**Background**

Poultry plants get their live-bird crates back fouled with droppings, feathers and grease, and wash them by hand. They need an automatic crate washing machine that stands between two existing conveyors. A stainless-steel fabricator will build 40 a year. It will not pay for dedicated dies or moulds, and two people assemble each machine.

**Goals**

- Wash 1,000 crates an hour, each at least 10 s in the wash, clean inside and out.
- Reuse the wash water all shift, with one fill of at most 1,500 litres. Feathers must leave without a stop.
- Finish with fresh water and peracetic disinfectant, at most 1.2 litres a crate.
- One person opens and hoses it out daily without tools, lifting no part over 12 kg.
- Factory cost: at most 30,000 euros.

**Constraints**

- Crates: 680 long, 490 wide, 300 mm high, up to 10 kg wet and soiled. The lattice floor has 48 mm square openings, 63.5 mm apart lengthwise and 68 mm across. Other crates with this floor are up to 550 mm wide and 280 to 320 mm high.
- Crates arrive 570 mm and leave 1,750 mm above the floor, within 20 mm. The adjoining conveyors bring their own guards.
- Floor space 7.0 × 1.75 m with doors shut; height 2.5 m; dry mass 1,000 kg.
- The plant's in-line pump gives 55 m³/h at 3 bar and draws 14.5 A. It stands on the floor between two facing DN80 PN16 flanges, 360 mm apart, axis 210 mm high.
- Pipework is tested at 6 bar.
- Supply 400 V three-phase, fused at 25 A. Electrics IP55, hosed daily.
- Opening any access door stops the pump and all drives. Emergency stops serve the operator beside the machine and the loading end.

**Design reasoning**

**What the numbers demand**

Crates rise 1,180 mm within a 7 m bay. At 900 mm spacing, 1,000 an hour needs 250 mm/s. Six crates of 10 kg ride at once. The pump moves 15 l/s, which must be screened before it comes round again.

**Climbing while washing**

1. *The wash tunnel itself climbs, at 12.5°.* A level 3.8 m tunnel with a 30° elevator behind it needs 3.8 m, plus 2.0 m of climb, plus 1.6 m for loading and discharge. That is 7.4 m, too long, and it takes a second drive. One slope puts the shafts 5,461 mm apart: 5,461 × sin 12.5° = 1,182 mm of rise. It also drains the pan.

2. *Two cleated acetal chains carry the crates.* The slope needs a friction of 0.22, which wet plastic may not give. The chain's 63.5 mm pitch matches the crate floor. The chains run at ±170 mm, under a row of openings, and the cleats stand 8.7 mm above the links to catch the lattice. A flat belt would also shut off the jets from below. At the head the chains run in at the top, not at the bottom as at the tail, and the next conveyor's guard alone would leave the sprockets' nips open. So a folded 3 mm guard straddles each head sprocket and closes its nip from above and below. Its cheeks stand 5 mm beside the links and end 7 mm below their tops; the slots that let the shaft in stop some 85 mm short of the nip, round a right angle.

3. *The drive is 1.1 kW through a 40:1 worm box.* 1,400 / 40 = 35 rpm, and 8 teeth × 63.5 mm give 296 mm/s. The slope takes 60 kg × 9.81 × 0.216 = 127 N; with friction I allow 400 N. At the 83 mm pitch radius that is 33 N m, against 210 N m available. The surplus is for wedged crates, so the inverter holds the motor to its rated torque. It also brings the chains down to 255 mm/s, for the time in the wash.

4. *The guides adjust.* Side rods set the passage from 500 to 600 mm. Two top rods on slotted yokes set it from 280 to 360 mm above the links.

**Getting feathers out of 15 litres a second**

5. *A turning drum screen, not a fixed one.* Feathers mat on a fixed screen until someone rakes it. The drum is 314 mm in diameter and 1,700 mm long, with 1,440 slots of 1.5 × 190 mm. The smallest recirculated nozzle bore is 3 mm, twice the slot. A lip dams the inlet end, and between the turns of a 20 mm high flight water can stand 20 mm deep, over about 0.067 m² of slots. 0.067 × 0.6 × 0.51 m/s = 20 l/s, against 14 l/s from the hoops. Half blocked, it would fall short, so seven nozzles flush the skin all the time. The flight is a helix and pushes feathers out at the machine's high end into a bin.

6. *The drum lies over the tank, under the tunnel's high end.* Beside the tank it would stand over 314 mm out, in the way of whoever opens the tunnel, and would need a trough of its own to return the water. A sump under the pan turns the water back toward the drum on a floor that falls 7°.

7. *All six spray hoops stand uphill of the sump's lower end,* so nearly all their water passes the drum. Drips from the pan below the sump reach the tank through a slotted basket.

8. *A slip clutch guards the drum's gearbox.* At 14 rpm a 0.75 kW motor could force about 750 × 0.5 / 1.47 = 255 N m into a box rated at 55. The clutch slips at 70, which is still too high.

9. *The tank settles what the drum passes.* A weir with a port at mid-depth holds back grit below, and fat above until the water tops the weir. Filled to the upper float, the tank holds about 4.0 m mean length × 0.986 × 0.321 m = 1,270 litres.

**Spending the pump's flow**

10. *Sixty wash nozzles, ten to a hoop.* 60 × 14 + 7 × 10 = 910 l/min, or 54.6 m³/h: all that the pump gives. Each hoop is fed at both ends. Its 3.2 mm wall holds 3.5 turns of the nozzle thread.

11. *The rinse arch comes last, at the high end.* Ten nozzles of 1.6 l/min use 960 litres an hour, which then runs down the pan and freshens the tank.

**Light, hoseable and affordable**

12. *304 stainless throughout the wet structure.* Peracetic acid does not call for 316, and the cost aim rules out paying for it.

13. *1.5 mm sheet on tube ribs.* Hood, pan and doors cover about 14 m². At 3 mm they would weigh some 165 kg more and use up the mass margin. Six tall legs of 50 × 50 × 2 tube carry tank and tunnel: brimful, 2,230 kg × 9.81 / 6 = 3.6 kN each on average, or 10 MPa. Rocking on two legs, it would be 29 MPa; 304 yields at 210.

14. *Eight lift-out doors.* Hinges would hold dirt, and open doors would stay in the way of the hose. These lift 16.5 mm, tilt and come off. A coded switch on each feeds the safety relay, which drops the pump, the drum and the conveyor's torque.

**Making 40 a year without tooling**

- Tank, hood, pan, doors, cabinet and sprocket guards: laser-cut and folded. Hood, pan and tank rim have 4.5 mm inside radii, so that they rinse clean.
- Legs, rails, ribs and straight pipes: sawn from stock, drilled where needed.
- Hoops, arch and most guide rods: bent.
- Sprockets: laser-cut plate on turned hubs, with no castings.
- Drum skin: slotted flat, then rolled and seam welded. The flight is flat bar wound on edge.
- Rollers: turned acetal. Wear strips: acetal flat bar, sawn, milled and drilled.
- Vented covers: punched with a standard louvre tool.
- Weldments: TIG welded, then pickled.
- Bought: chains, gear motors, bearings, valves, nozzles, elbows, feet, switches and panel devices.

**Order of assembly**

1. Weld tank, legs, drum cradle and loading end.
2. Weld the tunnel aside, round its manifold and hoops; lower it between the legs.
3. Join riser, flushing line and posts; pickle and leak-test.
4. Lead in the drum from the front; fit its bearing and gear motor.
5. Fit nozzles, wear strips and rollers, then both shafts; thread and tension the chains.
6. Fit strainer, basket, valves, sensors, guides, curtains and doors.
7. Mount the bench-wired cabinet, draw in the cables, close the covers.

**Check against the brief**

- Output: met, 1,020 an hour at 255 mm/s and 900 mm spacing.
- Time in the wash: met, with the inverter set to 255 mm/s. A crate takes (1,900 + 680) / 255 = 10.1 s to pass the six hoops. At 296 mm/s it would take 8.7 s. Output and time both hold only from 250 to 258 mm/s, so the speed must be measured when it is set.
- Clean inside and out: missed. The fans lie across the travel, so end walls get no direct jet. The top and bottom nozzles of the two middle hoops must lean toward each other, to strike trailing and leading walls through the gaps between crates; trials must find the angle. The first and last hoops stay upright, for the 10 s are counted between them.
- Water reuse and feather removal: to be tested. Fill: met, 1,270 litres, and about 1,380 at the overflow, under the 1,500 allowed.
- Rinse: volume met, 0.96 litre a crate at 1,000 an hour and 3 bar, against 1.2; above 4.7 bar a pressure reducer must go in; disinfectant missed. The plant must mix it into the water it supplies until a water-driven doser for 16 l/min goes in ahead of the rinse valve. The doser will take some of the rinse's pressure; how much has to be worked out. The rinse valve is worked by hand, so a solenoid valve on the safety relay must shut the rinse when a door opens, or disinfectant sprays whoever looks in. Its place has to be worked out, for the rinse valve clears the cabinet's back by only 9 mm, and so have its terminals and its cable's way.
- Tool-free cleaning: met. A door, the heaviest part lifted, weighs about 8 kg; the limit is 12.
- Crate range: met; the passage can be set from 500 to 600 mm wide and from 280 to 360 mm high, for crates up to 550 wide and 280 to 320 high.
- Levels: met, 568 and 1,750 mm, where 570 and 1,750 are asked within 20.
- Space: met, about 6.0 × 1.58 m with the drain levers open, 2.2 m high, inside 7.0 × 1.75 × 2.5 m. The pump's own casing may reach 320 mm beyond its flange axis.
- Mass: met by estimate, 850 of 1,000 kg; to be weighed.
- Pump flanges: met, DN80 PN16, 360 mm apart, axis 210 mm high.
- 6 bar: to be tested. The manifold sees 0.6 × 88.9 / 6 = 9 MPa.
- Supply: running current met, 19.4 A. The pump starts direct on line; whether the 25 A fuse holds is to be tested. IP55: to be tested.
- Door stops and two emergency stops: fitted; the safety function is to be tested. The discharge end has no stop of its own; the buyer must say whether it needs one.
- Cost: not costed; parts and hours must be priced against the 30,000 euros. 304, plate sprockets and the absence of dies serve it.
- Assembly by two people: to be tried on the first machine; the tunnel needs a hoist on its four lugs.

Weak spots still open, to be settled before release:

- Pipe losses and lift leave less than 3 bar at the hoops; how much less has to be worked out, and the wash tried at that pressure.
- Nothing senses a stalled drum; the operator must see it until a speed sensor is added. The clutch slips above the gearbox's rating and must be set below 55 N m, for the drum needs only about 16; the supplier must confirm 100:1 with this motor flange.
- The inverter holds the head shaft to its rated 210 N m. At 1.5 times that, 315 N m, its keyed end would see about 116 MPa in shear, close to yield. If one chain jams, its hub's keyway yields from about 235 N m, which leaves a margin of only 12%. The key must grow from 32 to 40 mm, which gives about 320 N m.
- The weir's top is 7 mm below the overflow's sill, so some fat crosses it when the tank is brimful; the weir must rise above the sill.
- The drains sit 10 mm above the tank floor, so some 37 litres must be swept out; a lower outlet on each side of the weir has to be worked out.
- The drum's first slots reach 95 mm past the tank and drip into the feather bin; that row must start inside the tank.

Besides these changes, the model below still lacks the leaning nozzles, the doser and the rinse's solenoid valve. All three hold up its release: the solenoid valve because disinfectant can reach eyes, the others because crates must leave clean and disinfected.

design.py (build123d, millimetres) builds the pieces and their assembly, and ends with product, the parts list, where each made piece names the folder of its shop programs. Its other words: bodies: what moves as one, the first standing still; joins: how the copies of a body hold; joints: a tree, each at 0 in the pose drawn; stops: copies that meet at the end of a range; couples: gears, screws, belts and cables; cables: drawn only; order: each copy with the way it comes from, and how far; show: about six seconds of the product at work; limbs: a latch, tab or flap that bends as part of its piece; carries: the load of its use; yearly: how many are made in a year; spec: the ratings, loads, sizes and flows of such a product; drives: what moves each axis; tools: tool points with their payload; unit: two parts of one bought reducer or screw; harnesses: wires and cables with their ends, holds and runs, cut to length. Part 1 of 6:

FILE: design.py
"""Inclined tunnel washer for poultry crates, with a drum screen over its tank.

x runs across the machine (+x is the operator's side), y from the high discharge end to the low loading end.
The tunnel has a sloping frame of its own, TUNNEL: x across, u along it from the head plate, h up from the pan's shoulders.
"""
import math
from types import SimpleNamespace as Sizes

from build123d import *


X, Y, Z = Vector(1, 0, 0), Vector(0, 1, 0), Vector(0, 0, 1)
SIDES = (1, -1)  # near, far
LOW = (Align.CENTER, Align.CENTER, Align.MIN)
HIGH = (Align.CENTER, Align.CENTER, Align.MAX)

# ---- Stock
SKIN = 1.5  # hood, pan, doors, covers
PLATE = 2  # tank, end plates
BRACKET = 3  # arms, gussets, roller cheeks
THICK = 6  # gearbox seats, take-up plates
WET_R = 4.5  # inside the folds of hood, pan and tank rim, so that they rinse clean
CORNER_GAP = 0.2  # between the flanges of a folded box
TUBE = 50  # legs and rails, square
STAY = 40  # stays, square
RIB_W, RIB_H = 40, 30  # tube of the tunnel's inner frames
TUBE_WALL, TUBE_R = 2, 4
ROD = 12  # guide rods
ROD_BEND = 40
ROD_EDGE = 1.5  # chamfer on the rods that end within reach
CLEAR = {4: 4.5, 5: 5.5, 6: 6.6, 8: 9, 10: 11, 12: 13.5, 16: 18}  # clearance holes
HEXAGON = {5: (8, 3.5, 4.7), 6: (10, 4, 5.2), 8: (13, 5.3, 6.8), 10: (16, 6.4, 8.4), 12: (18, 7.5, 10.8), 14: (21, 8.8, 12.8), 16: (24, 10, 14.8)}  # flats, head, nut
WASHER = {8: (8.4, 16, 1.6), 10: (10.5, 20, 2), 12: (13, 24, 2.5), 14: (15, 28, 2.5)}  # bore, outside, thickness
THIN_NUT_M16 = 8
COLLAR = {6: (9.4, 8, 1.8), 10: (15, 12.8, 3), 12: (16.9, 14.4, 3.6)}  # of an ISO 7040 nut: root, top, height
CLINCH = Sizes(d=11, high=4, shank=8.7, shank_l=0.9)  # self-clinching nut M6
STUD = Sizes(d=6, long=20, flange=7.5, flange_t=1, hole=8)  # ISO 13918 PT
SLIP = 0.2  # of a tube, tab or gland in its laser-cut hole
SHAFT_FIT = 0.04  # shafts lie this much under the size of their bores

# ---- Tunnel
SLOPE = 12.5
SIN, COS, TAN = (f(math.radians(SLOPE)) for f in (math.sin, math.cos, math.tan))
TUNNEL_Y, TUNNEL_Z = -145, 1458
TUNNEL = Location((0, TUNNEL_Y, TUNNEL_Z), (-SLOPE, 0, 0))
ALONG, UP = Vector(0, COS, -SIN), Vector(0, SIN, COS)
HALF = 495  # half the width of tunnel and tank
TUNNEL_H = 760
DOORS, DOOR_PITCH = 4, 955  # on each side
TUNNEL_L = DOORS * DOOR_PITCH
KEEL = 110  # depth of the pan's vee
PAN_WALL_H, FASCIA_H = 70, 560  # the side openings lie between these
FLARE = Sizes(out=9, play=3)  # the pan's walls turn out under the doors' drip lips
HOOD_SEAM = 1330
MOUTH_HALF, SILL_H, LINTEL_H = 313, 34, 610
SCUPPER_W, SCUPPER_H = 240, -55  # the pan drains through the tail plate
FRAME_U = [k * DOOR_PITCH for k in range(1, DOORS)]
END_U = [RIB_W / 2, TUNNEL_L - RIB_W / 2]
MULLION_X = HALF - SKIN - RIB_H / 2
STRINGER_H = 30  # a tube along each wall of the pan leads the tunnel's weight to the legs
MULLION_H = (STRINGER_H + RIB_W / 2, 753)
ROOF_U = FRAME_U[::2]  # these two frames carry the lifting lugs and the door switches
LUG = Sizes(x=380, wide=48, high=56, thick=8, eye=25)  # for shackles of 1 t
PORTAL_H = (-25, 700)
# the sump, whose snout pours the wash water into the drum
SUMP_U = (1765, 2645)
SUMP_WING, SUMP_HALF, SUMP_NECK_H = 290, 120, -150
SUMP_HEEL_H, SUMP_FALL, SUMP_L = -160, 7, 1015  # its floor falls from the heel toward the drum
SUMP_LAP = 25  # the pan overhangs the sump all round
SNOUT = Sizes(top=742, knee=8, turn=15)
# doors
DOOR_GAP, DOOR_DEPTH, DOOR_X, DOOR_TOP = 2, 20, 521, 580
DOOR_LIFT, DOOR_SWING = 16.5, 5
DOOR_PIN = Sizes(long=30, span=800, back=12, hole=7, nut=5)  # two M6 screws in the upper track keep each door from sliding downhill
SHIELD = Sizes(out=55, flange=40, h=(50, DOOR_TOP))  # keeps spray off the conveyor drive
TRACK_X = 525
LOW_TRACK_H, LOW_LIP, TOP_TRACK_H, TOP_LIP = 40, 15, 598, 30
DOOR_FOOT = LOW_TRACK_H + SKIN
DRIP = Sizes(h=98, leg=15, reach=23)  # a lip inside each door throws the spray over the pan's wall
WEEP = Sizes(long=30, wide=6, span=760)  # what drips into the lower track runs down the pan into the tank
HANDLE = Sizes(span=224, rise=40, width=24, thick=9, foot=20, h=305)
# curtains
CURTAIN_T, CURTAIN_HALF, CURTAIN_KNEE, CURTAIN_HEM = 2, 298, 720, 250
CURTAIN_SLITS, SLIT_W, ROD_SLIT_W, SLIT_TOP = (48, 246), 2, 16, 604
OUTER_STRIP_L = 245  # the outer strips end over the side rods
BAR_L, BAR_W, BAR_H, BAR_BOLTS = 710, 22, 746, (-335, -112, 112, 335)

# ---- Conveyor
PITCH, TEETH, SPAN_LINKS = 63.5, 8, 86  # case chain of the 600 series
PITCH_R = PITCH / 2 / math.sin(math.pi / TEETH)
LINK = Sizes(width=42, height=28.6, nose=26, gap=16, barrel=24, pin=8, cleat=23, cleat_w=14, cleat_l=22, back=10)
CHAIN_X = 170
HEAD_U, SHAFT_H = -315, 132
TAIL_U = HEAD_U + SPAN_LINKS * PITCH
CARRY_H = SHAFT_H + PITCH_R + LINK.cleat
RETURN_H = SHAFT_H - PITCH_R - LINK.height / 2
SPROCKET = Sizes(tip=85, thick=12, hub=60, long=44, seat=24.6, screw_at=14, lead_in=1)
SHAFT_D, SHAFT_END, SHAFT_CHAMFER = 35, 366, 1.5
KEY = Sizes(w=10, h=8, long=32, shaft=5, hub=3.3)  # DIN 6885 for a shaft of 35
DRIVE_KEY = Sizes(w=8, h=7, long=50, shaft=4, hub=3.3)  # DIN 6885 for shafts of 25 and 28
ARM_L, ARM_H, ARM_FLANGE, ARM_LIP = 435, (37, 225), 33, 18
ARM_SLOT, SHAFT_SLOT = (-104, 80), 50  # bolt slots about the head shaft; width of the shaft's slot
TAKE_UP = 35  # each way
JACK = Sizes(lug_u=-112, lug=12, wide=30, high=22, axis=10, long=100)  # take-up screw and its lug
STRIP = Sizes(w=54, floor=8, rim=6, groove=44, count=3, gap=6, screws=(60, 160))  # wear strips
RAIL_W, RAIL_H = 40, 20  # channel under the wear strips
RAIL_U = (HEAD_U + 105, TAIL_U - 105)
STRIP_PITCH = (RAIL_U[1] - RAIL_U[0]) / STRIP.count
RAIL_TOP = SHAFT_H + PITCH_R - LINK.height / 2 - STRIP.floor
CROSS_H = RAIL_TOP - RAIL_H - RIB_H / 2
NIP = Sizes(half=26, r=90, slot=42)  # guards that straddle the head sprockets
ROLLER = Sizes(flange=92, tread=76, groove=52, width=54, between=43, flare=1.5, slot=18, sleeve=20, bore=20.4, bolt_hole=10.5, play=1)
ROLLER_H = RETURN_H - ROLLER.tread / 2
ROLLER_OUT = 73  # end rollers, from the end plates and the tank's end wall
SILL_NOTCH = 30  # deep enough for the cleats of a slack chain
CHEEK_W, CHEEK_NOSE = 76, 22
CHEEK_X = ROLLER.width / 2 + ROLLER.play
# guides
SIDE_ROD_X, SIDE_ROD_H, SIDE_ROD_OUT, SIDE_ROD_HOOK = 256, 348, 680, 105
GUIDE_RANGE = (0, 50)  # each side rod is set outward, for a passage of 500 to 600
GUIDE = Sizes(screw_x=335, nose=15, stay=30, thick=6, lug_w=34, lug=10)  # slotted stays on tapped lugs
GUIDE_U = [RIB_W + GUIDE.lug_w / 2, *FRAME_U, TUNNEL_L - RIB_W - GUIDE.lug_w / 2]
INFEED = Sizes(u=3900, y=4850, z=616, hook=180, bend=20, slot=14)  # the rods dip to the loading end, and turn out through two fingers
TOP_ROD_X, TOP_ROD_H, TOP_ROD_OUT, TOP_ROD_R, TOP_ROD_TURN = 145, 550, 35, 130, 82
HOLD_RANGE = (-35, 45)
YOKE = Sizes(half=180, wide=40, thick=5, high=122, bolt_h=630, lug=8, lug_below=15, end=400)
YOKE_U = [*FRAME_U, YOKE.end, TUNNEL_L - YOKE.end]  # the last stands clear of the tail curtain's swing

# ---- Frame
LEG_X = HALF + TUBE / 2
LEG_Y = (0, 1480, 3540)
LEG_FOOT_Z, FOOT_PLATE = 75, 10
FOOT = Sizes(base=70, rim=6, cone=20, stem=16, top=115)
CRADLE_Y, CRADLE_Z = -365, 600  # middle of the drum's front bearer
REAR_BEARER_Z = 570
GUSSET_L, GUSSET_H = 183, 195
TAIL_X, TAIL_Y, TAIL_TOP = MOUTH_HALF + THICK + TUBE / 2, 5050, 385
TRESTLE_X, TRESTLE_Y = 225, 4600
TAKE_UP_Y, TAKE_UP_Z, FINGER_Y, FINGER_Z = (4780, 5020), (340, 565), (4822, 4866), 638
GUARD = Sizes(half=MOUTH_HALF - 1, long=330, floor=280, top=525, side=55, studs=(315, 360))  # round the nips of the tail sprockets
POST_X, POST_Y, POST_Z = 602, 2735, (290, 1350)
POST_GAP, POST_STAY_Z = POST_X - TUBE / 2 - HALF, 315
POST_BRACE_H = 14  # a flat bar to the tunnel takes the blow on the stop button
STOP_Z, START_Z, STOP_HOLE, START_HOLE = 1255, 1315, 22.5, 19.25

# ---- Tank
TANK_Y, TANK_KNEE_Y = (-125, 4370), 655
TANK_Z = (62, 500)
WATER_FLOOR = TANK_Z[0] + PLATE
RIM_W, RIM_LIP = TUBE, 28
APRON_H, APRON_TAPER = 87, 36
END_NOTCH_HALF, END_NOTCH_Z = 220, 455  # the chains return through the end wall
WEIR_Y, WEIR_Z = 1935, 405
WEIR_PORT = Sizes(x=260, z=235, wide=400, high=110)  # water passes over the grit and under the fat
BULKHEAD_Y = 3530
LIMBER = Sizes(wide=200, high=60, pitch=320, count=3)  # the water passes under the bulkhead
BEARER_L, BEARER_MITRE, BEARER_Y = 924, 60, range(900, 4000, 500)
OVERFLOW = Sizes(y=1140, wide=190, sill=412, high=48, out=105, droop=20)
STRAINER = Sizes(wide=300, deep=130, high=330, wing=20, slot=1.5, slot_l=90, pitch=4, rows=2, columns=67, side_columns=24, middle=130, lid=250, guide=150)
STRAINER_LIFT = STRAINER.guide + 5
BASKET = Sizes(wide=270, long=400, deep=75, z=420, rows=3, columns=59)  # screens what leaves by the scupper
BASKET_RAIL = Sizes(wide=45, lip=20, play=2, bend=4)
BASKET_SEAT = BASKET.long / 2 + BASKET_RAIL.play + BRACKET
HAND_HOLE = (100, 25)

# ---- Pipework
MAIN = Sizes(d=88.9, wall=3, long_r=114, short_r=76)  # DN80
FLANGE_80 = Sizes(rim=200, circle=160, face=138, thick=20, bore=MAIN.d - 2 * MAIN.wall)  # PN16 flange 80
DRAIN = Sizes(d=108, wall=3, y=(1735, 2120), z=125, face=638)
FLANGE_100 = Sizes(rim=220, circle=180, face=158, thick=20, bore=DRAIN.d - 2 * DRAIN.wall)  # PN16 flange 100
RAISED_FACE, FLANGE_BOLTS = 2, 8
PUMP_X, PUMP_Z, PUMP_Y = 705, 210, (3160, 3520)  # the in-line pump stands on the floor between these two flange faces
SUCTION_Y = PUMP_Y[0] - FLANGE_80.thick - MAIN.long_r
DELIVERY_Y = PUMP_Y[1] + FLANGE_80.thick + MAIN.long_r
STUB_X = HALF - 4  # stubs stand through the tank's wall
MANIFOLD_X = STUB_X - MAIN.short_r
MANIFOLD_H = CROSS_H - RIB_H / 2 - MAIN.d / 2
MANIFOLD_U = 400
G3, G3_PITCH = 87.88, 2.309  # ISO 228
CLEAN_OUT = Sizes(nipple=70, bore=73.7, thread=30, cap=100, socket=25, end=6, flats=46, seal=3, squeeze=0.5)  # the manifold's end unscrews
MITRE = (90 - SLOPE) / 2
HOOP = Sizes(d=33.7, wall=3.2, bend=100, top=690, socket=39, stub=70, hole=34)
HOOP_U = [480 + 380 * k for k in range(6)]  # all drain into the sump, and so through the drum
JET_X, JET_H = (-240, 0, 240), (290, 460)
G18, G18_PITCH = 9.73, 0.907  # G1/8 port
FLUSH = Sizes(d=26.9, wall=2.6, r=29, union=50, hole=27)  # DN20 line to the drum's spray bar
FLUSH_X, FLUSH_Z, FLUSH_UNION_Y = 560, 362, 1805
FLUSH_Y = LEG_Y[1] + TUBE / 2 + FLUSH.d / 2
FLUSH_ROOT_Z = PUMP_Z + 40
SPRAY_X, SPRAY_Z, SPRAY_END_Y = 257, 806, -125
SPRAY_Y = [-60, *range(240, 1300, 200)]
SPRAY_ARM_X = 215
CLIP = Sizes(wide=43, thick=12)  # holds the spray bar on its arm
STAY_Z = SPRAY_Z - FLUSH.d / 2 - STAY / 2
RINSE = Sizes(u=200, lead=160, bend=80, end_h=520, stay_h=230, out=140, cap=25, socket=50, flats=36, thread=18)  # a last arch sprays fresh water with disinfectant
RINSE_X = (RIB_H + FLUSH.d) / 2 - MULLION_X  # its pipe runs behind the far fascia to a valve at the tail
G34, G34_PITCH = 26.44, 1.814  # G3/4 port, ISO 228
WASH_BORE, RINSE_BORE = 3.4, 1.2  # of the nozzles
FAN = 120  # degrees; the fans lie along their pipes, and overlap on crate and drum

# ---- Bought units
UCF207 = Sizes(side=117, hub_d=90, bolts=92, hole=14, flange=16, hub=34, middle=19, bore=35, seat=72, long=42.9, short=17.5, ring=20, rim=46.1, grub=8, grub_at=6)
UCP206 = Sizes(axis=42.9, foot_l=165, foot_w=48, bolts=121, hole=17, slot=21, foot=17, top=84, body=31, bore=30, seat=62, long=38.1, short=15.9, ring=19, rim=39.7, grub=6, grub_at=3.5)
WORM_075 = Sizes(centres=75, axis=86, top=205, long=172, feet=(120, 90), hole=11.5, foot=10, wide=112, hub=120, bore=28, spigot=95, circle=115, flange_at=112.5, flange=10, flange_hole=11)
WORM_050 = Sizes(centres=50, axis=60, top=144, long=120, feet=(80, 70), hole=8.5, foot=7, wide=85, hub=92, bore=25, spigot=70, circle=85, flange_at=80, flange=8, flange_hole=6.6)
CLUTCH = Sizes(d=56, bore=34, springs=6, nut=12, slot=7, slot_deep=3, slots=4)  # disc springs and ring nut of the drum gearbox's slip clutch
UNIT_PLAY = 0.2  # round the moving part of a gearbox or motor
IEC_90S = Sizes(flange=200, flange_t=11, circle=165, hole=12, spigot=130, spigot_h=3.5, neck=137, shaft=24, shaft_l=50, key=8, key_top=15, key_l=40, body=174, long=258, box_top=134, entry=Z)  # B5
IEC_80 = Sizes(flange=120, flange_t=12, circle=100, hole=6, spigot=80, spigot_h=3, neck=120, shaft=19, shaft_l=40, key=6, key_top=12, key_l=30, body=156, long=237, box_top=124, entry=-X)  # B14
MOTOR_BOX = Sizes(side=98, wall=5, deep=36, lid=8, screws=84, thread=12, block=-20, pitch=12)
VALVE = Sizes(long=52, bore=103, liner=136, body=150, up=155, down=87, top=90, stem=20, lug=14, lever=190, squeeze=0.4)  # wafer valve 100
COCK = Sizes(long=65, body=42, middle=36, flats=32, ball=32, bore=20, stem=9, neck=32, lever=105)  # ball valve DN20
CONVEYOR_RATIO, CONVEYOR_RPM = 40, 1400  # 296 mm/s at the chain at 50 Hz
CHAIN_SPEED = 255  # mm/s, set at the inverter, so that each crate is washed for 10 s
DRUM_RATIO, DRUM_RPM = 100, 1400  # 14 turns a minute
DRUM_SLIP = 70  # N m, at which the clutch lets a jammed drum stand

# ---- Drives and their covers
GEARBOX_X = -470
SEAT_X, SEAT_NECK_X, SEAT_U, SEAT_LIP, SEAT_SLOT = (-650, -322), -490, -425, 50, 50
SEAT_SCREW_U, SEAT_SCREW_H = (-395, -225), 74
DRIVE_COVER = Sizes(x=(SEAT_X[0] - SKIN, -349), u=(-810, -180), h=(46, 400), lean=6, knee=6, tab_u=-410)
DRUM_COVER = Sizes(x=(-110, 338), y=(-565, -336), z=(580, 875))
TAB_W, TAB_L, TAB_HOLE = 30, 28, 19
LOUVRE = Sizes(long=100, wide=18, high=8, pitch=27)

# ---- Drum screen
DRUM_D, DRUM_Y, DRUM_SKIN = 314, (-275, 1425), 1.5
PAD = Sizes(long=170, wide=TUBE, thick=16)
DRUM_Z = CRADLE_Z + TUBE / 2 + PAD.thick + UCP206.axis
SCREEN = Sizes(slot=1.5, long=190, round=180, rows=8, pitch=200)
BAND_W, BAND_D, LIP_BORE = 30, DRUM_D + 2 * BRACKET, 260
SPIDER = Sizes(thick=6, hub=70, spoke=24, spokes=4)
FLIGHT = Sizes(high=20, thick=3, lead=280, turns=6)
FLIGHT_Y = DRUM_Y[0] + 12
SPIDER_Y = [FLIGHT_Y + k * FLIGHT.lead - SPIDER.thick / 2 for k in range(2)]  # the flight passes between their spokes
TRUNNION = Sizes(d=44, angle=45, edge=2, block=(30, 46), thick=16, below=15)  # two rollers carry the drum's open mouth
TRUNNION_X, TRUNNION_DROP = ((BAND_D + TRUNNION.d) / 2 * f(math.radians(TRUNNION.angle)) for f in (math.sin, math.cos))
TRUNNION_Y, TRUNNION_Z = LEG_Y[1] - TUBE / 2 - TRUNNION.thick, DRUM_Z - TRUNNION_DROP
WIDE_WASHER = Sizes(bore=10.5, d=30, thick=2.5)  # ISO 7093 M10
DRUM_GEARBOX_Y = -460
SHELF_W, SHELF_Y = 150, -520

# ---- Control cabinet, on the far side behind the tunnel's low end
CASE = Sizes(wide=600, high=760, deep=220, rim=45, x=-480, y=4130, z=1180)
CASE_DOOR = Sizes(wide=560, high=720, deep=12, gap=2, seal=12, seal_in=7, squeeze=2.5, lock_x=-235)
CASE_HINGE = Sizes(d=12, long=60, pin=6, axis=7, lift=8.5, span=540, leaf=44, screws=(11, 33), back=26)
CASE_FOOT = Sizes(x=-HALF - RIM_W - TUBE / 2, span=420, wide=80, long=110, bolts=(56, 84))
CASE_FOOT_Z = CASE.z - CASE.high / 2 - BRACKET - THICK
CABINET_POST_Y = [CASE.y - s * CASE_FOOT.span / 2 for s in SIDES]
ISOLATOR_Z, OUTLET_Z = 1400, 930
SWITCH_BLOCK = Sizes(wide=54, high=64, deep=60, entry=35, pitch=15)
STOP_DEPTH, START_DEPTH, STOP_DISC = 28, 26, 1
OUTLET = Sizes(flange=75, thick=6, screws=60, cut=56, back=26, d=64, out=52, pitch=11)  # IEC 60309 socket, 32 A
EARTH_STUDS, RING_TAG = [(-80, 110), (-20, 170)], 1  # height and depth on the hinge-side wall
DOOR_EARTH = (215, 110)
FRAME_EARTH = Sizes(x=-650, y=4295)  # a strap from the cabinet's floor to the cable bar earths the frame
PANEL = Sizes(wide=490, high=650, bosses=(360, 530), boss=8, boss_d=20, rails=(195, -35, -245))
HAT = Sizes(long=340, wide=35, base=27, high=7.5, thick=1, screws=316, under=5.5)  # EN 60715 rail
DUCT = Sizes(wide=40, high=60, wall=2, barb=0.6, slot=14, pitch=25, sill=8, rows=(300, 85, -155), x=225, screws=300)
END_SCREW = Sizes(d=4, pitch=0.7, long=20)  # its tip bears on the floor of the rail
ENTRY = 22  # wires enter the devices this far from the rail's face
DEVICES = {  # what it is; width, height and depth from the rail's face; grams; upper and lower terminals, from the hinge side
    "Pump breaker": ("motor protection breaker 3-pole 400 V, 13 to 18 A", (45, 90, 78), 280, "1 3 5", "2 4 6"),
    "Drum breaker": ("motor protection breaker 3-pole 400 V, 1.6 to 2.5 A", (45, 90, 78), 260, "1 3 5", "2 4 6"),
    "Conveyor breaker": ("miniature circuit breaker 3-pole C6 400 V", (54, 82, 70), 340, "1 3 5", "2 4 6"),
    "Control breaker": ("miniature circuit breaker 2-pole C2 400 V", (36, 82, 70), 230, "1 3", "2 4"),
    "Control supply": ("rail supply 400 V to 24 V DC, 5 A, current limited", (55, 125, 115), 650, "P1 P2 M1 M2", "L1 L2 PE"),
    "Pump contactor": ("motor contactor 7.5 kW AC-3, 1 NC, coil 24 V DC", (45, 85, 97), 480, "1 3 5 21 A1", "2 4 6 22 A2"),
    "Drum contactor": ("motor contactor 4 kW AC-3, 1 NC, coil 24 V DC", (45, 77, 93), 420, "1 3 5 21 A1", "2 4 6 22 A2"),
    "Conveyor inverter": ("inverter 400 V 1.1 kW with overload protection, torque limit and safe torque off", (72, 145, 140), 1100, "PE L1 L2 L3", "U V W STO RUN COM"),
    "Safety relay": ("two-channel safety relay 24 V DC, with feedback loop", (45, 100, 115), 280, "A1 13 S11 S12 S21 S22", "S33 S34 14 A2"),
    "Logic relay": ("logic controller 24 V DC, 4 inputs, 4 relay outputs on two commons", (72, 90, 58), 240, "P M I1 I2 I3 I4", "C1 Q1 Q2 Q3 C2 Q4"),
    "Supply terminal": ("feed-through terminal 6 mm2, 41 A", (8.2, 56, 42), 14, "1", "2"),
    "Terminal": ("feed-through terminal 4 mm2, 32 A", (6.2, 56, 42), 9, "1", "2"),
    "Earth terminal": ("earth terminal 6 mm2", (8.2, 56, 42), 22, "1", "2"),
    "End stop": ("screw end stop for a 35 mm rail", (9.5, 46, 30), 9, "", ""),
}
STRIPS = {  # the terminals of the lowest rail, from the hinge side
    "supply": "PE L1 L2 L3", "conveyor": "PE U V W", "drum": "PE U V W", "earth": "PE1 PE2",
    "doors": "1 2 3 4", "high float": "1 2", "low float": "1 2", "post": "1 2 3 4 5 6", "valve": "1 2",
}
TERMINALS = {(strip, pin): "Earth terminal" if "PE" in pin else "Supply terminal" if strip == "supply" else "Terminal" for strip, pins in STRIPS.items() for pin in pins.split()}
RAIL_ROWS = [list(DEVICES)[:5], list(DEVICES)[5:10], list(TERMINALS.values())]

# ---- Cable ways, on the far side and inside the tubes
GLANDS = {12: Sizes(flats=15, high=21, bore=5.2, nut=18), 20: Sizes(flats=24, high=27, bore=8.5, nut=26), 25: Sizes(flats=30, high=30, bore=13.4, nut=32)}  # EN 62444
GLAND_THREAD, GLAND_NUT = 9, 5
DROPS = {  # y and size of each cable's gland in the cabinet's floor
    "supply": (4005, 25), "conveyor": (4050, 20), "drum": (4090, 20),
    "doors": (4125, 12), "high float": (4155, 12), "low float": (4185, 12), "post": (4220, 20), "valve": (4255, 12),
}
CONDUIT = Sizes(d=20, wall=1.5, bend=50, top=620, out=12)
DROP_X = -HALF - RIM_W - CONDUIT.d / 2
CABLE_BAR = Sizes(x=DROP_X - 4, z=700, wide=40, slot=(4, 10), apart=12)
DRUM_CONDUIT = Sizes(z=250, rise=(570, 220), end=-250)
POST_CONDUIT = Sizes(z=90, joint=330, rise=440, end=POST_X - TUBE / 2 + TUBE_WALL)  # it crosses the tank just over its floor
TUNNEL_CONDUIT_X, TUNNEL_CONDUIT_H = (RIB_H + CONDUIT.d) / 2 - MULLION_X, 200
COVER_GLAND_H = 280
BUSH = Sizes(head=4, long=12, bore=8.5, squeeze=0.6)
GROMMET = Sizes(hole=16, rim=22, lip=2.5, bore=10, x=182, passage=25)
POST_TIE = Sizes(z=1160, hole=5, apart=14)
BRIDGE = Sizes(d=5, span=32, high=17, bend=7.5, z=(580, 640))
SADDLE = Sizes(long=96, base=50, top=24, high=14, wide=16, x=-420)  # cables are tied clear of the sheet, so that it can be hosed
SADDLE_WAY = [(0, 1500, Y), (0, 1910, Y), (0, 2320, Y), (0, 3300, Y), (SADDLE.x / 2, 3520, -X), (SADDLE.x, 3740, Y)]  # over the roof: x, u, heading
SADDLE_H = (640, 300)  # and down the tail plate

# ---- Sensors and fresh water, which comes through the works' backflow preventer
SENSOR = Sizes(d=18, long=60, face=499, h=515, apart=110, nut=4, flats=24, gland_x=400)  # coded door switch
MAGNET = Sizes(d=34, high=8, floor=3, pocket=16)
JUNCTION = Sizes(wide=60, long=160, high=30, socket=6, screws=84, ear=4)
FLOAT = Sizes(thread=16, long=20, flange=28, seal=2, squeeze=0.4, pivot=22, tongue=6, swing=20, z={"high float": 385, "low float": 345})
G1, G1_PITCH, G14, G14_PITCH = 33.25, 2.309, 13.16, 1.337  # ISO 228
FILL = Sizes(y=4275, z=445, nipple=70, thread=18, long=90, flats=41, bore=18, piston=22, lift=20, bonnet=36, coil=42, tube=26)
COIL_TOP = FILL.bonnet + FILL.coil
GAUGE = Sizes(z=620, socket=18, socket_l=25, root=40, thread=11, neck=8, d=62, deep=27.5, dial=5, sweep=270, bar=6)

CRATE = Sizes(long=680, wide=490, high=300, wall=6, mesh=(48, 48), across=68, u=724, travel=(0, 1450))


# ---- Geometry that the pieces share
def tunnel_point(x, u, h):
    return Vector(x, TUNNEL_Y, TUNNEL_Z) + ALONG * u + UP * h


def tunnel_u(y, h):
    """How far along the tunnel its level h passes over y."""
    return (y - TUNNEL_Y - h * SIN) / COS


def tunnel_z(y, h):
    """How high the tunnel's level h lies over y."""
    return tunnel_point(0, tunnel_u(y, h), h).Z


def tunnel_h(u, z):
    """The tunnel's level that has the height z at u."""
    return (z - TUNNEL_Z + u * SIN) / COS


def pan_h(x):
    """The underside of the pan's vee."""
    return -KEEL * (1 - abs(x) / HALF)


def at(origin, z_dir=Z, x_dir=None):
    """A place whose z axis points along z_dir."""
    return Location(Plane(origin, x_dir if x_dir is not None else Y if abs(Vector(z_dir).X) > 0.5 else X, z_dir))


def across(u=0):
    """A sketch plane across the machine: x to the right, height up."""
    return Plane.XZ.offset(-u)


def folded(points, thick, radius=None):
    """The section of a folded sheet: one face runs through the points, and the metal lies to its left."""
    radius = radius or thick
    face = [Vector(*p) for p in points]
    ways = [(b - a).normalized() for a, b in zip(face, face[1:])]
    lefts = [Z.cross(way) for way in ways]
    rails = []
    for depth in (0, thick):
        last, edges = face[0] + lefts[0] * depth, []
        for corner, way, way_on, left, left_on in zip(face[1:], ways, ways[1:], lefts, lefts[1:]):
            hand = math.copysign(1, way.cross(way_on).Z)
            bend = radius + thick if hand > 0 else radius
            centre = corner - way * bend * math.tan(math.radians(way.get_angle(way_on)) / 2) + left * hand * bend
            arc = [centre - n * (hand * bend - depth) for n in (left, (left + left_on).normalized(), left_on)]
            edges += [Edge.make_line(last, arc[0]), Edge.make_three_point_arc(*arc)]
            last = arc[2]
        rails += [*edges, Edge.make_line(last, face[-1] + lefts[-1] * depth)]
    ends = [Edge.make_line(face[k], face[k] + lefts[k] * thick) for k in (0, -1)]
    section = Face(Wire(rails + ends))
    return section if section.normal_at().Z > 0 else -section


def span(x, y, z):
    """A block between two values on each axis."""
    x, y, z = sorted(x), sorted(y), sorted(z)
    return Solid.make_box(x[1] - x[0], y[1] - y[0], z[1] - z[0], Plane((x[0], y[0], z[0])))


def mirrored(piece):
    with BuildPart() as other_hand:
        add(mirror(piece, Plane.YZ, mode=Mode.PRIVATE))
    return other_hand.part


def box_tube(length, wide=TUBE, high=TUBE, mitre=0):
    """Along z from 0; the upper end falls toward +y by the mitre."""
    with BuildPart() as tube:
        with BuildSketch():
            RectangleRounded(wide, high, TUBE_R)
            RectangleRounded(wide - 2 * TUBE_WALL, high - 2 * TUBE_WALL, TUBE_R - TUBE_WALL, mode=Mode.SUBTRACT)
        extrude(amount=length + high * bool(mitre))
        if mitre:
            split(bisect_by=Plane(Location((0, 0, length), (-mitre, 0, 0))), keep=Keep.BOTTOM)
    return tube.part


def pipe(size, length, mitre=0):
    """Along z from 0; the upper end falls toward +y by the mitre."""
    with BuildPart() as tube:
        with BuildSketch():
            Circle(size.d / 2)
            Circle(size.d / 2 - size.wall, mode=Mode.SUBTRACT)
        extrude(amount=length + size.d * bool(mitre))
        if mitre:
            split(bisect_by=Plane(Location((0, 0, length), (-mitre, 0, 0))), keep=Keep.BOTTOM)
    return tube.part


def ring(outside, bore, thick):
    return pipe(Sizes(d=outside, wall=(outside - bore) / 2), thick)


def bent(points, d, bend, wall=0, edge=0):
    """Rod or tube that is bent through the points."""
    with BuildPart() as rod:
        with BuildLine() as path:
            FilletPolyline(*points, radius=bend)
        with BuildSketch(Plane(points[0], z_dir=Vector(points[1]) - Vector(points[0]))):
            Circle(d / 2)
            if wall:
                Circle(d / 2 - wall, mode=Mode.SUBTRACT)
        sweep(path=path.line)
        if edge:
            chamfer(rod.faces().filter_by(GeomType.PLANE).edges(), edge)
    return rod.part


def flat(long, wide, thick, corner=2, holes=(), hole=0):
    """A plate on z = 0, about the z axis."""
    with BuildPart() as plate:
        with BuildSketch():
            RectangleRounded(long, wide, corner)
            if holes:
                with Locations(*holes):
                    Circle(hole / 2, mode=Mode.SUBTRACT)
        extrude(amount=thick)
    return plate.part


def tray(long, wide, deep):
    """A box folded from one sheet: its back lies under z = 0, and four flanges hang from it."""
    bend = 2 * SKIN
    with BuildPart() as box:
        for plane, size, other in ((Plane.XZ, long, wide), (Plane.YZ, wide, long)):
            with BuildSketch(plane):
                add(folded([(size / 2, -deep), (size / 2, 0), (-size / 2, 0), (-size / 2, -deep)], SKIN))
            extrude(amount=other / 2 - bend, both=True)
            with BuildSketch(plane):  # under the corner reliefs the flanges meet
                with Locations(*[(s * (size - SKIN) / 2, -(deep + bend + 1) / 2) for s in SIDES]):
                    Rectangle(SKIN, deep - bend - 1)
            extrude(amount=other / 2 - SKIN - CORNER_GAP, both=True)
    return box.part


def pierced(piece, holes, depth):
    """Round holes, each a place and a diameter, against the places' z axes."""
    with BuildPart() as holed:
        add(piece)
        for place, d in holes:
            with Locations(place):
                Cylinder(d / 2, depth, align=HIGH, mode=Mode.SUBTRACT)
    return holed.part


def louvre():
    """The hood of a punched louvre on z = 0, open toward -y."""
    with BuildPart() as hood:
        with BuildSketch(Plane.YZ):
            Polygon((-LOUVRE.wide / 2, 0), (LOUVRE.wide / 2, 0), (-LOUVRE.wide / 2, LOUVRE.high), align=None)
        extrude(amount=LOUVRE.long / 2, both=True)
        with BuildSketch(Plane.XZ):
            Trapezoid(LOUVRE.long, 2 * LOUVRE.high, 45, align=(Align.CENTER, Align.MIN))
        extrude(amount=LOUVRE.wide, both=True, mode=Mode.INTERSECT)
    return hood.part


def louvred(cover, face, count):
    """The cover with a column of louvres about the origin of the plane face."""
    hood = louvre()
    with BuildPart() as vented:
        add(cover)
        for depth, mode in ((0, Mode.ADD), (-SKIN, Mode.SUBTRACT)):
            with Locations(face.offset(depth)):
                with GridLocations(0, LOUVRE.pitch, 1, count):
                    add(hood, mode=mode)
    return vented.part


def keyway(key, d):
    """The room of a key in a shaft of d along z, on its +y side."""
    with BuildPart() as slot:
        with BuildSketch(Plane.ZX.offset(d / 2 - key.shaft)):
            SlotOverall(key.long, key.w)
        extrude(amount=key.h)
    return slot.part


# ---- Frame
def leg_top(y):
    return tunnel_z(y, LOW_TRACK_H - 2 * PLATE)


def make_front_leg():
    return box_tube(leg_top(LEG_Y[0]) - LEG_FOOT_Z, mitre=SLOPE)


def make_middle_leg():
    return box_tube(leg_top(LEG_Y[1]) - LEG_FOOT_Z, mitre=SLOPE)


def make_rear_leg():
    return box_tube(leg_top(LEG_Y[2]) - LEG_FOOT_Z, mitre=SLOPE)


def make_tail_leg():
    return box_tube(TAIL_TOP - LEG_FOOT_Z)


def make_tube_cap():
    return flat(TUBE, TUBE, PLATE, TUBE_R)


def make_arm_cap():
    return flat(STAY, STAY, PLATE, TUBE_R)


def make_beam_cap():
    return flat(RIB_W, RIB_H, PLATE, TUBE_R)


def make_foot_plate():
    return flat(TUBE, TUBE, FOOT_PLATE, TUBE_R, [(0, 0)], FOOT.stem)  # tapped M16


def make_cradle_arm():
    return box_tube(LEG_Y[0] - CRADLE_Y)


def make_drum_bearer():
    return box_tube(2 * HALF)


ARM_HOLES = [(at((s * TUBE / 2, 0, TUBE / 2), X * s), d) for s, d in zip(SIDES, (GROMMET.passage, GROMMET.hole))]
BEARER_HOLES = [(at((0, TUBE / 2, HALF + GROMMET.x), Y), GROMMET.hole)]


def make_far_cradle_arm():
    """The drum motor's cable crosses it into the front bearer."""
    return pierced(make_cradle_arm(), ARM_HOLES, TUBE_WALL)


def make_front_drum_bearer():
    return pierced(make_drum_bearer(), BEARER_HOLES, TUBE_WALL)


def make_gusset():
    with BuildPart() as gusset:
        with BuildSketch():
            Polygon((0, 0), (GUSSET_L, 0), (GUSSET_L, 4), (4, GUSSET_H), (0, GUSSET_H), align=None)
        extrude(amount=BRACKET)
    return gusset.part


def make_bearing_pad():
    return flat(PAD.long, PAD.wide, PAD.thick, 4, [(s * UCP206.bolts / 2, 0) for s in SIDES], 14)  # tapped M14


def make_drum_gearbox_shelf():
    back = CRADLE_Y - TUBE / 2 - DRUM_GEARBOX_Y
    with BuildPart() as shelf:
        add(span((-SHELF_W / 2, SHELF_W / 2), (SHELF_Y - DRUM_GEARBOX_Y, back), (0, THICK)))
        fillet(shelf.edges().filter_by(Axis.Z).group_by(Axis.Y)[0], 10)
        with GridLocations(*WORM_050.feet, 2, 2):
            Hole(CLEAR[8] / 2)
    return shelf.part


def make_spray_bar_arm():
    return box_tube(HALF - SPRAY_ARM_X, STAY, STAY)


def make_spout_stay():
    return box_tube(2 * HALF, STAY, STAY)


TRUNNION_HOLE = Pos(0, TRUNNION.below - TRUNNION.block[1] / 2)


def make_trunnion_block():
    return flat(*TRUNNION.block, TRUNNION.thick, 4, [TRUNNION_HOLE], 10)  # tapped M10


def make_tail_rail():
    return box_tube(TAIL_Y - TUBE / 2 - TANK_Y[1])


def make_tail_cross_rail():
    return box_tube(2 * TAIL_X - TUBE)


def make_trestle_post():
    return box_tube(tunnel_z(TRESTLE_Y, CROSS_H - RIB_H / 2) - TAIL_TOP, RIB_H, RIB_W, SLOPE)


def make_trestle_beam():
    return box_tube(2 * TRESTLE_X + RIB_H, RIB_W, RIB_H)


def make_take_up_plate():
    """About the tail shaft; x points to the loading end, y up. The infeed rod's hook slides through its finger."""
    shaft = tunnel_point(0, TAIL_U, SHAFT_H)
    (y0, y1), (z0, z1) = TAKE_UP_Y, TAKE_UP_Z
    outline = [(y0, z0), (y1, z0), (y1, z1 - (y1 - FINGER_Y[1]) * TAN), (FINGER_Y[1], z1), (FINGER_Y[1], FINGER_Z), (FINGER_Y[0], FINGER_Z), (FINGER_Y[0], z1), (y0, z1)]
    with BuildPart() as plate:
        with BuildSketch() as blank:
            Polygon(*[(y - shaft.Y, z - shaft.Z) for y, z in outline], align=None)
            fillet(blank.vertices(), 6)
            with Locations(Rot(0, 0, -SLOPE)):
                with Locations((y1 - shaft.Y, 0)):  # open at the end, where the shaft goes in
                    SlotCenterToCenter(2 * (y1 - shaft.Y + TAKE_UP), SHAFT_SLOT, mode=Mode.SUBTRACT)
                with GridLocations(0, UCF207.bolts, 1, 2):
                    SlotCenterToCenter(UCF207.bolts + 2 * TAKE_UP, CLEAR[12], mode=Mode.SUBTRACT)
            with Locations(Pos(INFEED.y - shaft.Y, INFEED.z - shaft.Z) * Rot(0, 0, -infeed_way()[1].get_angle(-Y)) * Pos(-INFEED.slot / 2, 0)):
                SlotCenterToCenter(INFEED.slot, CLEAR[ROD], mode=Mode.SUBTRACT)
        extrude(amount=THICK)
    return plate.part


def make_take_up_lug():
    return flat(JACK.high, JACK.wide, JACK.lug, 1, [(JACK.axis - JACK.high / 2, 0)], 10)  # tapped M10


GUARD_STUDS = [at((s * TAIL_X, 0, z - GUARD.floor), Y) for z in GUARD.studs for s in SIDES]


def make_tail_guard():
    """A scoop under the tail sprockets; its end wall lies on the backs of the tail legs, y = 0."""
    g, high = GUARD, GUARD.top - GUARD.floor
    with BuildPart() as guard:
        with BuildSketch(Plane.YZ):
            add(folded([(-g.long, 0), (PLATE, 0), (PLATE, high)], PLATE))
        extrude(amount=g.half - 2 * PLATE, both=True)
        fillet(guard.edges().filter_by(Axis.Y).group_by(Axis.Z)[-1], 20)
        with BuildSketch(across(-g.long)):
            add(folded([(-g.half, g.side), (-g.half, 0), (g.half, 0), (g.half, g.side)], PLATE))
        extrude(amount=g.long - TUBE, dir=Y)
        with BuildSketch(across()):
            with Locations((0, TAIL_TOP - g.floor)):
                RectangleRounded(2 * TAIL_X + TUBE, TAIL_TOP - g.floor - 6 * PLATE, 10, align=(Align.CENTER, Align.MAX))
        extrude(amount=PLATE, dir=Y)
        with Locations(*GUARD_STUDS):
            Cylinder(STUD.hole / 2, PLATE, align=LOW, mode=Mode.SUBTRACT)
    return guard.part


POST_HOLES = [
    *[(at((TUBE / 2, 0, z - POST_Z[0]), X), d) for z, d in ((STOP_Z, STOP_HOLE), (START_Z, START_HOLE))],
    *[(at((-TUBE / 2, s * POST_TIE.apart / 2, POST_TIE.z - POST_Z[0]), -X), POST_TIE.hole) for s in SIDES],
    (at((-TUBE / 2, 0, POST_STAY_Z - POST_Z[0]), -X), CONDUIT.d + 0.5),
]


def make_control_post():
    return pierced(box_tube(POST_Z[1] - POST_Z[0]), POST_HOLES, TUBE_WALL)


def make_post_plug():
    inside = TUBE - 2 * TUBE_WALL
    with BuildPart() as plug:
        add(flat(TUBE, TUBE, BRACKET, TUBE_R))
        with BuildSketch():
            RectangleRounded(inside, inside, TUBE_R - TUBE_WALL)
            Rectangle(inside - 6, inside - 6, mode=Mode.SUBTRACT)
        extrude(amount=-12)
    return plug.part


def make_post_stay():
    return box_tube(POST_GAP, STAY, STAY)


def make_post_brace():
    return flat(POST_GAP, STAY, THICK, 1)


# ---- Tank
def tank_side():
    """The near wall with its rim, which the legs interrupt."""
    (y0, y1), (z0, z1) = TANK_Y, TANK_Z
    with BuildPart() as side:
        with BuildSketch(across(y0)):
            add(folded([(HALF + RIM_W, z1 - RIM_LIP), (HALF + RIM_W, z1), (HALF - PLATE, z1), (HALF - PLATE, z0)], PLATE, WET_R))
        extrude(amount=y1 - y0, dir=Y)
        with BuildSketch(Plane.YZ.offset(HALF - PLATE)):
            Polygon((y0, z0), (TANK_KNEE_Y, z0), (y0, z1 - 4 * PLATE), align=None)
        extrude(amount=PLATE, mode=Mode.SUBTRACT)
        for y in LEG_Y:
            add(span((HALF - PLATE, HALF + RIM_W), (y - TUBE / 2 - 0.5, y + TUBE / 2 + 0.5), (z1 - WET_R - PLATE - 1, z1)), mode=Mode.SUBTRACT)
            add(span((HALF + PLATE, HALF + RIM_W), (y - TUBE / 2 - 0.5, y + TUBE / 2 + 0.5), (z1 - RIM_LIP, z1)), mode=Mode.SUBTRACT)
    return side.part


def make_near_tank_side():
    with BuildPart() as side:
        add(tank_side())
        with BuildSketch(Plane.YZ.offset(HALF - PLATE)):
            with Locations(*[(y, DRAIN.z) for y in DRAIN.y]):
                Circle((DRAIN.d + SLIP) / 2)
            with Locations((SUCTION_Y, PUMP_Z), (DELIVERY_Y, PUMP_Z)):
                Circle((MAIN.d + SLIP) / 2)
            with Locations((POST_Y, POST_STAY_Z)):
                Circle((CONDUIT.d + SLIP) / 2)
            with Locations((OVERFLOW.y, OVERFLOW.sill + OVERFLOW.high / 2)):
                RectangleRounded(OVERFLOW.wide - 2 * PLATE, OVERFLOW.high, PLATE)
        extrude(amount=PLATE, mode=Mode.SUBTRACT)
    return side.part


def make_far_tank_side():
    ports = [(POST_Y, POST_CONDUIT.z, CONDUIT.d), (FILL.y, FILL.z, HOOP.d), *[(DROPS[name][0], z, FLOAT.thread) for name, z in FLOAT.z.items()]]
    return pierced(mirrored(tank_side()), [(at((-HALF, y, z), -X), d + SLIP) for y, z, d in ports], PLATE)


def make_tank_floor():
    """Apron, sloping end, floor and end wall in one strip between the sides."""
    (y0, y1), (z0, z1) = TANK_Y, TANK_Z
    half = HALF - PLATE
    with BuildPart() as floor:
        with BuildSketch(Plane.YZ):
            add(folded([(y0 + PLATE, z1 - APRON_H), (y0 + PLATE, z1 - 2 * PLATE), (TANK_KNEE_Y, z0), (y1, z0), (y1, z1)], PLATE))
        extrude(amount=half, both=True)
        with BuildSketch(across(y0)):
            Polygon((half - APRON_TAPER, z1 - APRON_H), (half, z1 - APRON_H), (half, z1 - 6 * PLATE), align=None)
            mirror(about=Plane.YZ)
        extrude(amount=PLATE, dir=Y, mode=Mode.SUBTRACT)
        add(span((-END_NOTCH_HALF, END_NOTCH_HALF), (y1 - PLATE, y1), (END_NOTCH_Z, z1)), mode=Mode.SUBTRACT)
    return floor.part


def make_floor_bearer():
    """Both ends are undercut."""
    with BuildPart() as bearer:
        with Locations((0, 0, -RIB_H)):
            add(box_tube(BEARER_L + RIB_H, RIB_W, RIB_H, -BEARER_MITRE))
        split(bisect_by=Plane(Rot(-BEARER_MITRE, 0, 0)))
    return bearer.part


def make_weir():
    """It lies flat: y is the height over the tank's floor."""
    with BuildPart() as weir:
        with BuildSketch():
            RectangleRounded(2 * (HALF - PLATE), WEIR_Z - WATER_FLOOR, 1, align=(Align.CENTER, Align.MIN))
            with Locations((WEIR_PORT.x, WEIR_PORT.z - WATER_FLOOR)):
                RectangleRounded(WEIR_PORT.wide, WEIR_PORT.high, 20, mode=Mode.SUBTRACT)
        extrude(amount=PLATE)
    return weir.part


def make_bulkhead():
    """It ties the tank's walls at the rear legs, and stands on z = 0 with its back on y = 0."""
    high = TANK_Z[1] - TANK_Z[0] - PLATE
    with BuildPart() as wall:
        with BuildSketch(Plane.YZ):
            add(folded([(0, 0), (0, high), (-RIM_LIP, high)], PLATE, WET_R))
        extrude(amount=HALF - PLATE, both=True)
        with BuildSketch(across()):
            with GridLocations(LIMBER.pitch, 0, LIMBER.count, 1):
                SlotOverall(LIMBER.wide, 2 * LIMBER.high)
        extrude(amount=PLATE, mode=Mode.SUBTRACT)
    return wall.part


def make_overflow_spout():
    """Along x from the tank's wall, its floor under z = 0."""
    half, lean = OVERFLOW.wide / 2, math.tan(math.radians(OVERFLOW.droop))
    with BuildPart() as spout:
        with BuildSketch(Plane.YZ.offset(-OVERFLOW.high)):
            add(folded([(-half, OVERFLOW.high), (-half, -PLATE), (half, -PLATE), (half, OVERFLOW.high)], PLATE))
        extrude(amount=OVERFLOW.high + OVERFLOW.out)
        with BuildSketch(Plane.XZ) as cheek:
            Polygon((-PLATE * lean, PLATE), (PLATE * lean, PLATE), (PLATE * lean, -PLATE), (OVERFLOW.out, -PLATE), (OVERFLOW.out, 2 * PLATE), (0.6 * OVERFLOW.out, OVERFLOW.high), (-OVERFLOW.high * lean, OVERFLOW.high), align=None)
            fillet(cheek.vertices().group_by(Axis.Y)[-1].sort_by(Axis.X)[-1], 50)
        extrude(amount=half, both=True, mode=Mode.INTERSECT)
    return spout.part


def make_suction_strainer():
    """Stands on z = 0 against the tank's wall, x = 0."""
    s = STRAINER
    with BuildPart() as strainer:
        with BuildSketch():
            add(folded([(0, -s.wide / 2 - s.wing), (0, -s.wide / 2), (-s.deep, -s.wide / 2), (-s.deep, s.wide / 2), (0, s.wide / 2), (0, s.wide / 2 + s.wing)], SKIN))
        extrude(amount=s.high)
        for field, columns in ((at((-s.deep, 0, s.middle), X), s.columns), *[(at((-s.deep / 2, t * s.wide / 2, s.middle), Y), s.side_columns) for t in SIDES]):
            with Locations(field):
                with GridLocations(s.pitch, s.slot_l + 10, columns, s.rows):
                    Box(s.slot, s.slot_l, 4 * SKIN, mode=Mode.SUBTRACT)
        with BuildSketch(Plane.YZ.offset(-s.deep)):
            with Locations((0, s.high - 25)):
                SlotOverall(*HAND_HOLE)
        extrude(amount=-SKIN, mode=Mode.SUBTRACT)
    return strainer.part


def make_strainer_lid():
    """It lies below the water's level, so that the pump draws no air."""
    return flat(STRAINER.deep, STRAINER.wide, SKIN, SKIN)


def make_strainer_guide():
    """A joggled strip on the tank's wall, x = 0, which laps over the strainer's wing toward -y."""
    with BuildPart() as guide:
        with BuildSketch():
            add(folded([(-2.5, -14), (-2.5, 2), (0, 12), (0, 28)], SKIN))
        extrude(amount=STRAINER.guide / 2, both=True)
    return guide.part


def make_feather_basket():
    """Upside down: its slotted floor lies under z = 0."""
    b, s = BASKET, STRAINER
    with BuildPart() as basket:
        add(tray(b.wide, b.long, b.deep))
        with GridLocations(s.pitch, s.slot_l + 10, b.columns, b.rows):
            Box(s.slot, s.slot_l, 4 * SKIN, mode=Mode.SUBTRACT)
        with BuildSketch(across()):
            with Locations((0, HAND_HOLE[1] - b.deep)):
                SlotOverall(*HAND_HOLE)
        extrude(amount=b.long / 2, both=True, mode=Mode.SUBTRACT)
    return basket.part


def make_basket_rail():
    """A cradle for one end of the basket; its back lip stands on y = 0."""
    r = BASKET_RAIL
    half, relief = BASKET.wide / 2 + r.play + BRACKET, r.bend + BRACKET + 1
    with BuildPart() as rail:
        with BuildSketch(Plane.YZ):
            add(folded([(-r.wide, 0), (0, 0), (0, r.lip)], BRACKET, r.bend))
        extrude(amount=half - relief, both=True)
        with BuildSketch(across(-relief)):
            add(folded([(-half, r.lip), (-half, 0), (half, 0), (half, r.lip)], BRACKET, r.bend))
        extrude(amount=r.wide - relief)
    return rail.part


def make_basket_post():
    return box_tube(BASKET.z - BRACKET - TANK_Z[0] - 2 * PLATE, RIB_W, RIB_H)


# ---- Pipework
def flange(size):
    """Its raised face lies on z = 0 and looks along +z."""
    with BuildPart() as ring:
        Cylinder(size.face / 2, size.thick, align=HIGH)
        with Locations((0, 0, -RAISED_FACE)):
            Cylinder(size.rim / 2, size.thick - RAISED_FACE, align=HIGH)
        Hole(size.bore / 2)
        with PolarLocations(size.circle / 2, FLANGE_BOLTS, 180 / FLANGE_BOLTS):
            Hole(CLEAR[16] / 2)
    return ring.part


def make_pump_flange():
    return flange(FLANGE_80)


def make_drain_flange():
    return flange(FLANGE_100)


def elbow(size, radius):
    """The two pipes' axes meet in the origin; the mouths look along +x and +z."""
    with BuildPart() as bend:
        with BuildSketch(Plane.XY.offset(radius)):
            Circle(size.d / 2)
            Circle(size.d / 2 - size.wall, mode=Mode.SUBTRACT)
        revolve(axis=Axis((radius, 0, radius), -Y), revolution_arc=90)
    return bend.part


def make_pump_elbow():
    return elbow(MAIN, MAIN.long_r)


def make_riser_elbow():
    return elbow(MAIN, MAIN.short_r)


def make_flush_elbow():
    return elbow(FLUSH, FLUSH.r)


def make_drain_stub():
    return pipe(DRAIN, DRAIN.face - FLANGE_100.thick - STUB_X)


def make_suction_stub():
    return pipe(MAIN, PUMP_X - MAIN.long_r - STUB_X)


FLUSH_PORT = at((0, MAIN.d / 2, FLUSH_X - STUB_X), Y)


def make_delivery_stub():
    return pierced(make_suction_stub(), [(FLUSH_PORT, FLUSH.hole)], MAIN.d / 2)


GAUGE_PORT = at((0, MAIN.d / 2, GAUGE.z - PUMP_Z - MAIN.short_r), Y)


def make_riser():
    return pierced(pipe(MAIN, tunnel_z(DELIVERY_Y, MANIFOLD_H) - PUMP_Z - MAIN.short_r, -MITRE), [(GAUGE_PORT, GAUGE.socket)], MAIN.d / 2)


HOOP_PORTS = [at(way * (MAIN.d / 2) + Z * (u - MANIFOLD_U), way) for u in HOOP_U for way in (-X, -Y)]


def make_manifold():
    """Along z from its capped end; -y is up in the tunnel."""
    return pierced(pipe(MAIN, tunnel_u(DELIVERY_Y, MANIFOLD_H) - MANIFOLD_U, MITRE), [(port, HOOP.hole) for port in HOOP_PORTS], MAIN.d / 4)


def make_manifold_nipple():
    with BuildPart() as nipple:
        Cylinder(G3 / 2, CLEAN_OUT.nipple, align=LOW)
        Cylinder(MAIN.d / 2, CLEAN_OUT.nipple - CLEAN_OUT.thread, align=LOW)
        Hole(CLEAN_OUT.bore / 2)
    return nipple.part


def make_manifold_cap():
    """The floor of its socket, where the seal lies, is z = 0."""
    c = CLEAN_OUT
    with BuildPart() as cap:
        with Locations((0, 0, c.end)):
            Cylinder(c.cap / 2, c.socket + c.end, align=HIGH)
        fillet(cap.edges().sort_by(Axis.Z)[-1], 4)
        with BuildSketch(Plane.XY.offset(c.end)):
            RegularPolygon(c.flats / 2, 6, major_radius=False)
        extrude(amount=12)
        Cylinder(G3 / 2, c.socket, align=HIGH, mode=Mode.SUBTRACT)
    return cap.part


def make_manifold_seal():
    return ring(G3 - 1, CLEAN_OUT.bore, CLEAN_OUT.seal)


JETS = [
    *[at((x, 0, MANIFOLD_H), Z) for x in JET_X],
    *[at((x, 0, HOOP.top), -Z) for x in JET_X],
    *[at((s * MANIFOLD_X, 0, h), X * -s, Z) for s in SIDES for h in JET_H],
]


HOOP_WAY = [(x, 0, h) for x, h in ((MANIFOLD_X - HOOP.socket, MANIFOLD_H), (-MANIFOLD_X, MANIFOLD_H), (-MANIFOLD_X, HOOP.top), (MANIFOLD_X, HOOP.top), (MANIFOLD_X, MANIFOLD_H + HOOP.stub))]


def make_spray_hoop():
    """It leaves the manifold sideways, runs round the crate and comes back to a stub on top of it."""
    with BuildPart() as hoop:
        add(bent(HOOP_WAY, HOOP.d, HOOP.bend, HOOP.wall))
        with Locations(*JETS):
            Cylinder(G18 / 2, HOOP.d, align=LOW, mode=Mode.SUBTRACT)
    return hoop.part


def make_hoop_stub():
    return pipe(HOOP, HOOP.stub - HOOP.socket)

RINSE_WAY = [
    (RINSE_X, RINSE.lead, HOOP.top),
    *[(x, 0, h) for x, h in ((RINSE_X, HOOP.top), (MANIFOLD_X, HOOP.top), (MANIFOLD_X, MANIFOLD_H), (-MANIFOLD_X, MANIFOLD_H), (-MANIFOLD_X, RINSE.end_h))],
]


def make_rinse_arch():
    """It goes on from the rinse pipe, and runs once round the crate."""
    with BuildPart() as arch:
        add(bent(RINSE_WAY, FLUSH.d, RINSE.bend, FLUSH.wall))
        with Locations(*JETS):
            Cylinder(G18 / 2, FLUSH.d, align=LOW, mode=Mode.SUBTRACT)
    return arch.part


def make_rinse_pipe():
    return pipe(FLUSH, TUNNEL_L + RINSE.out - RINSE.u - RINSE.lead)


def make_arch_stay():
    with BuildPart() as stay:
        Cylinder(ROD / 2, RINSE.u - FLUSH.d / 2, align=LOW)
    return stay.part


def make_arch_cap():
    with BuildPart() as cap:
        Cylinder(FLUSH.d / 2, RINSE.cap, align=LOW)
        fillet(cap.edges().sort_by(Axis.Z)[-1], 8)
        offset(amount=-FLUSH.wall, openings=cap.faces().sort_by(Axis.Z)[0])
    return cap.part


def make_rinse_socket():
    """The works' hose screws into it."""
    with BuildPart() as socket:
        Cylinder(FLUSH.d / 2, RINSE.socket, align=LOW)
        with BuildSketch(Plane.XY.offset(RINSE.socket)):
            RegularPolygon(RINSE.flats / 2, 6, major_radius=False)
        extrude(amount=-RINSE.socket / 2)
        with Locations((0, 0, RINSE.socket)):
            CounterBoreHole(COCK.bore / 2, G34 / 2, RINSE.thread)
    return socket.part


def make_flush_branch():
    return pipe(FLUSH, FLUSH_Z - FLUSH.r - FLUSH_ROOT_Z)


def make_flush_main():
    return pipe(FLUSH, DELIVERY_Y - FLUSH.r - FLUSH_UNION_Y - FLUSH.union)


def make_flush_link():
    return pipe(FLUSH, FLUSH_UNION_Y - FLUSH_Y - FLUSH.r)


def make_flush_riser():
    return pipe(FLUSH, SPRAY_Z - FLUSH_Z - 2 * FLUSH.r)


def make_flush_cross_pipe():
    return pipe(FLUSH, FLUSH_X - SPRAY_X - 2 * FLUSH.r)


SPRAY_PORTS = [at((0, 0, y - SPRAY_END_Y), X) for y in SPRAY_Y]


def make_spray_bar():
    """Along z; the nozzles screw in on its +x side."""
    with BuildPart() as bar:
        add(pipe(FLUSH, FLUSH_Y - FLUSH.r - FLUSH.union - SPRAY_END_Y))
        with Locations(*SPRAY_PORTS):
            Cylinder(G18 / 2, FLUSH.d, align=LOW, mode=Mode.SUBTRACT)
    return bar.part
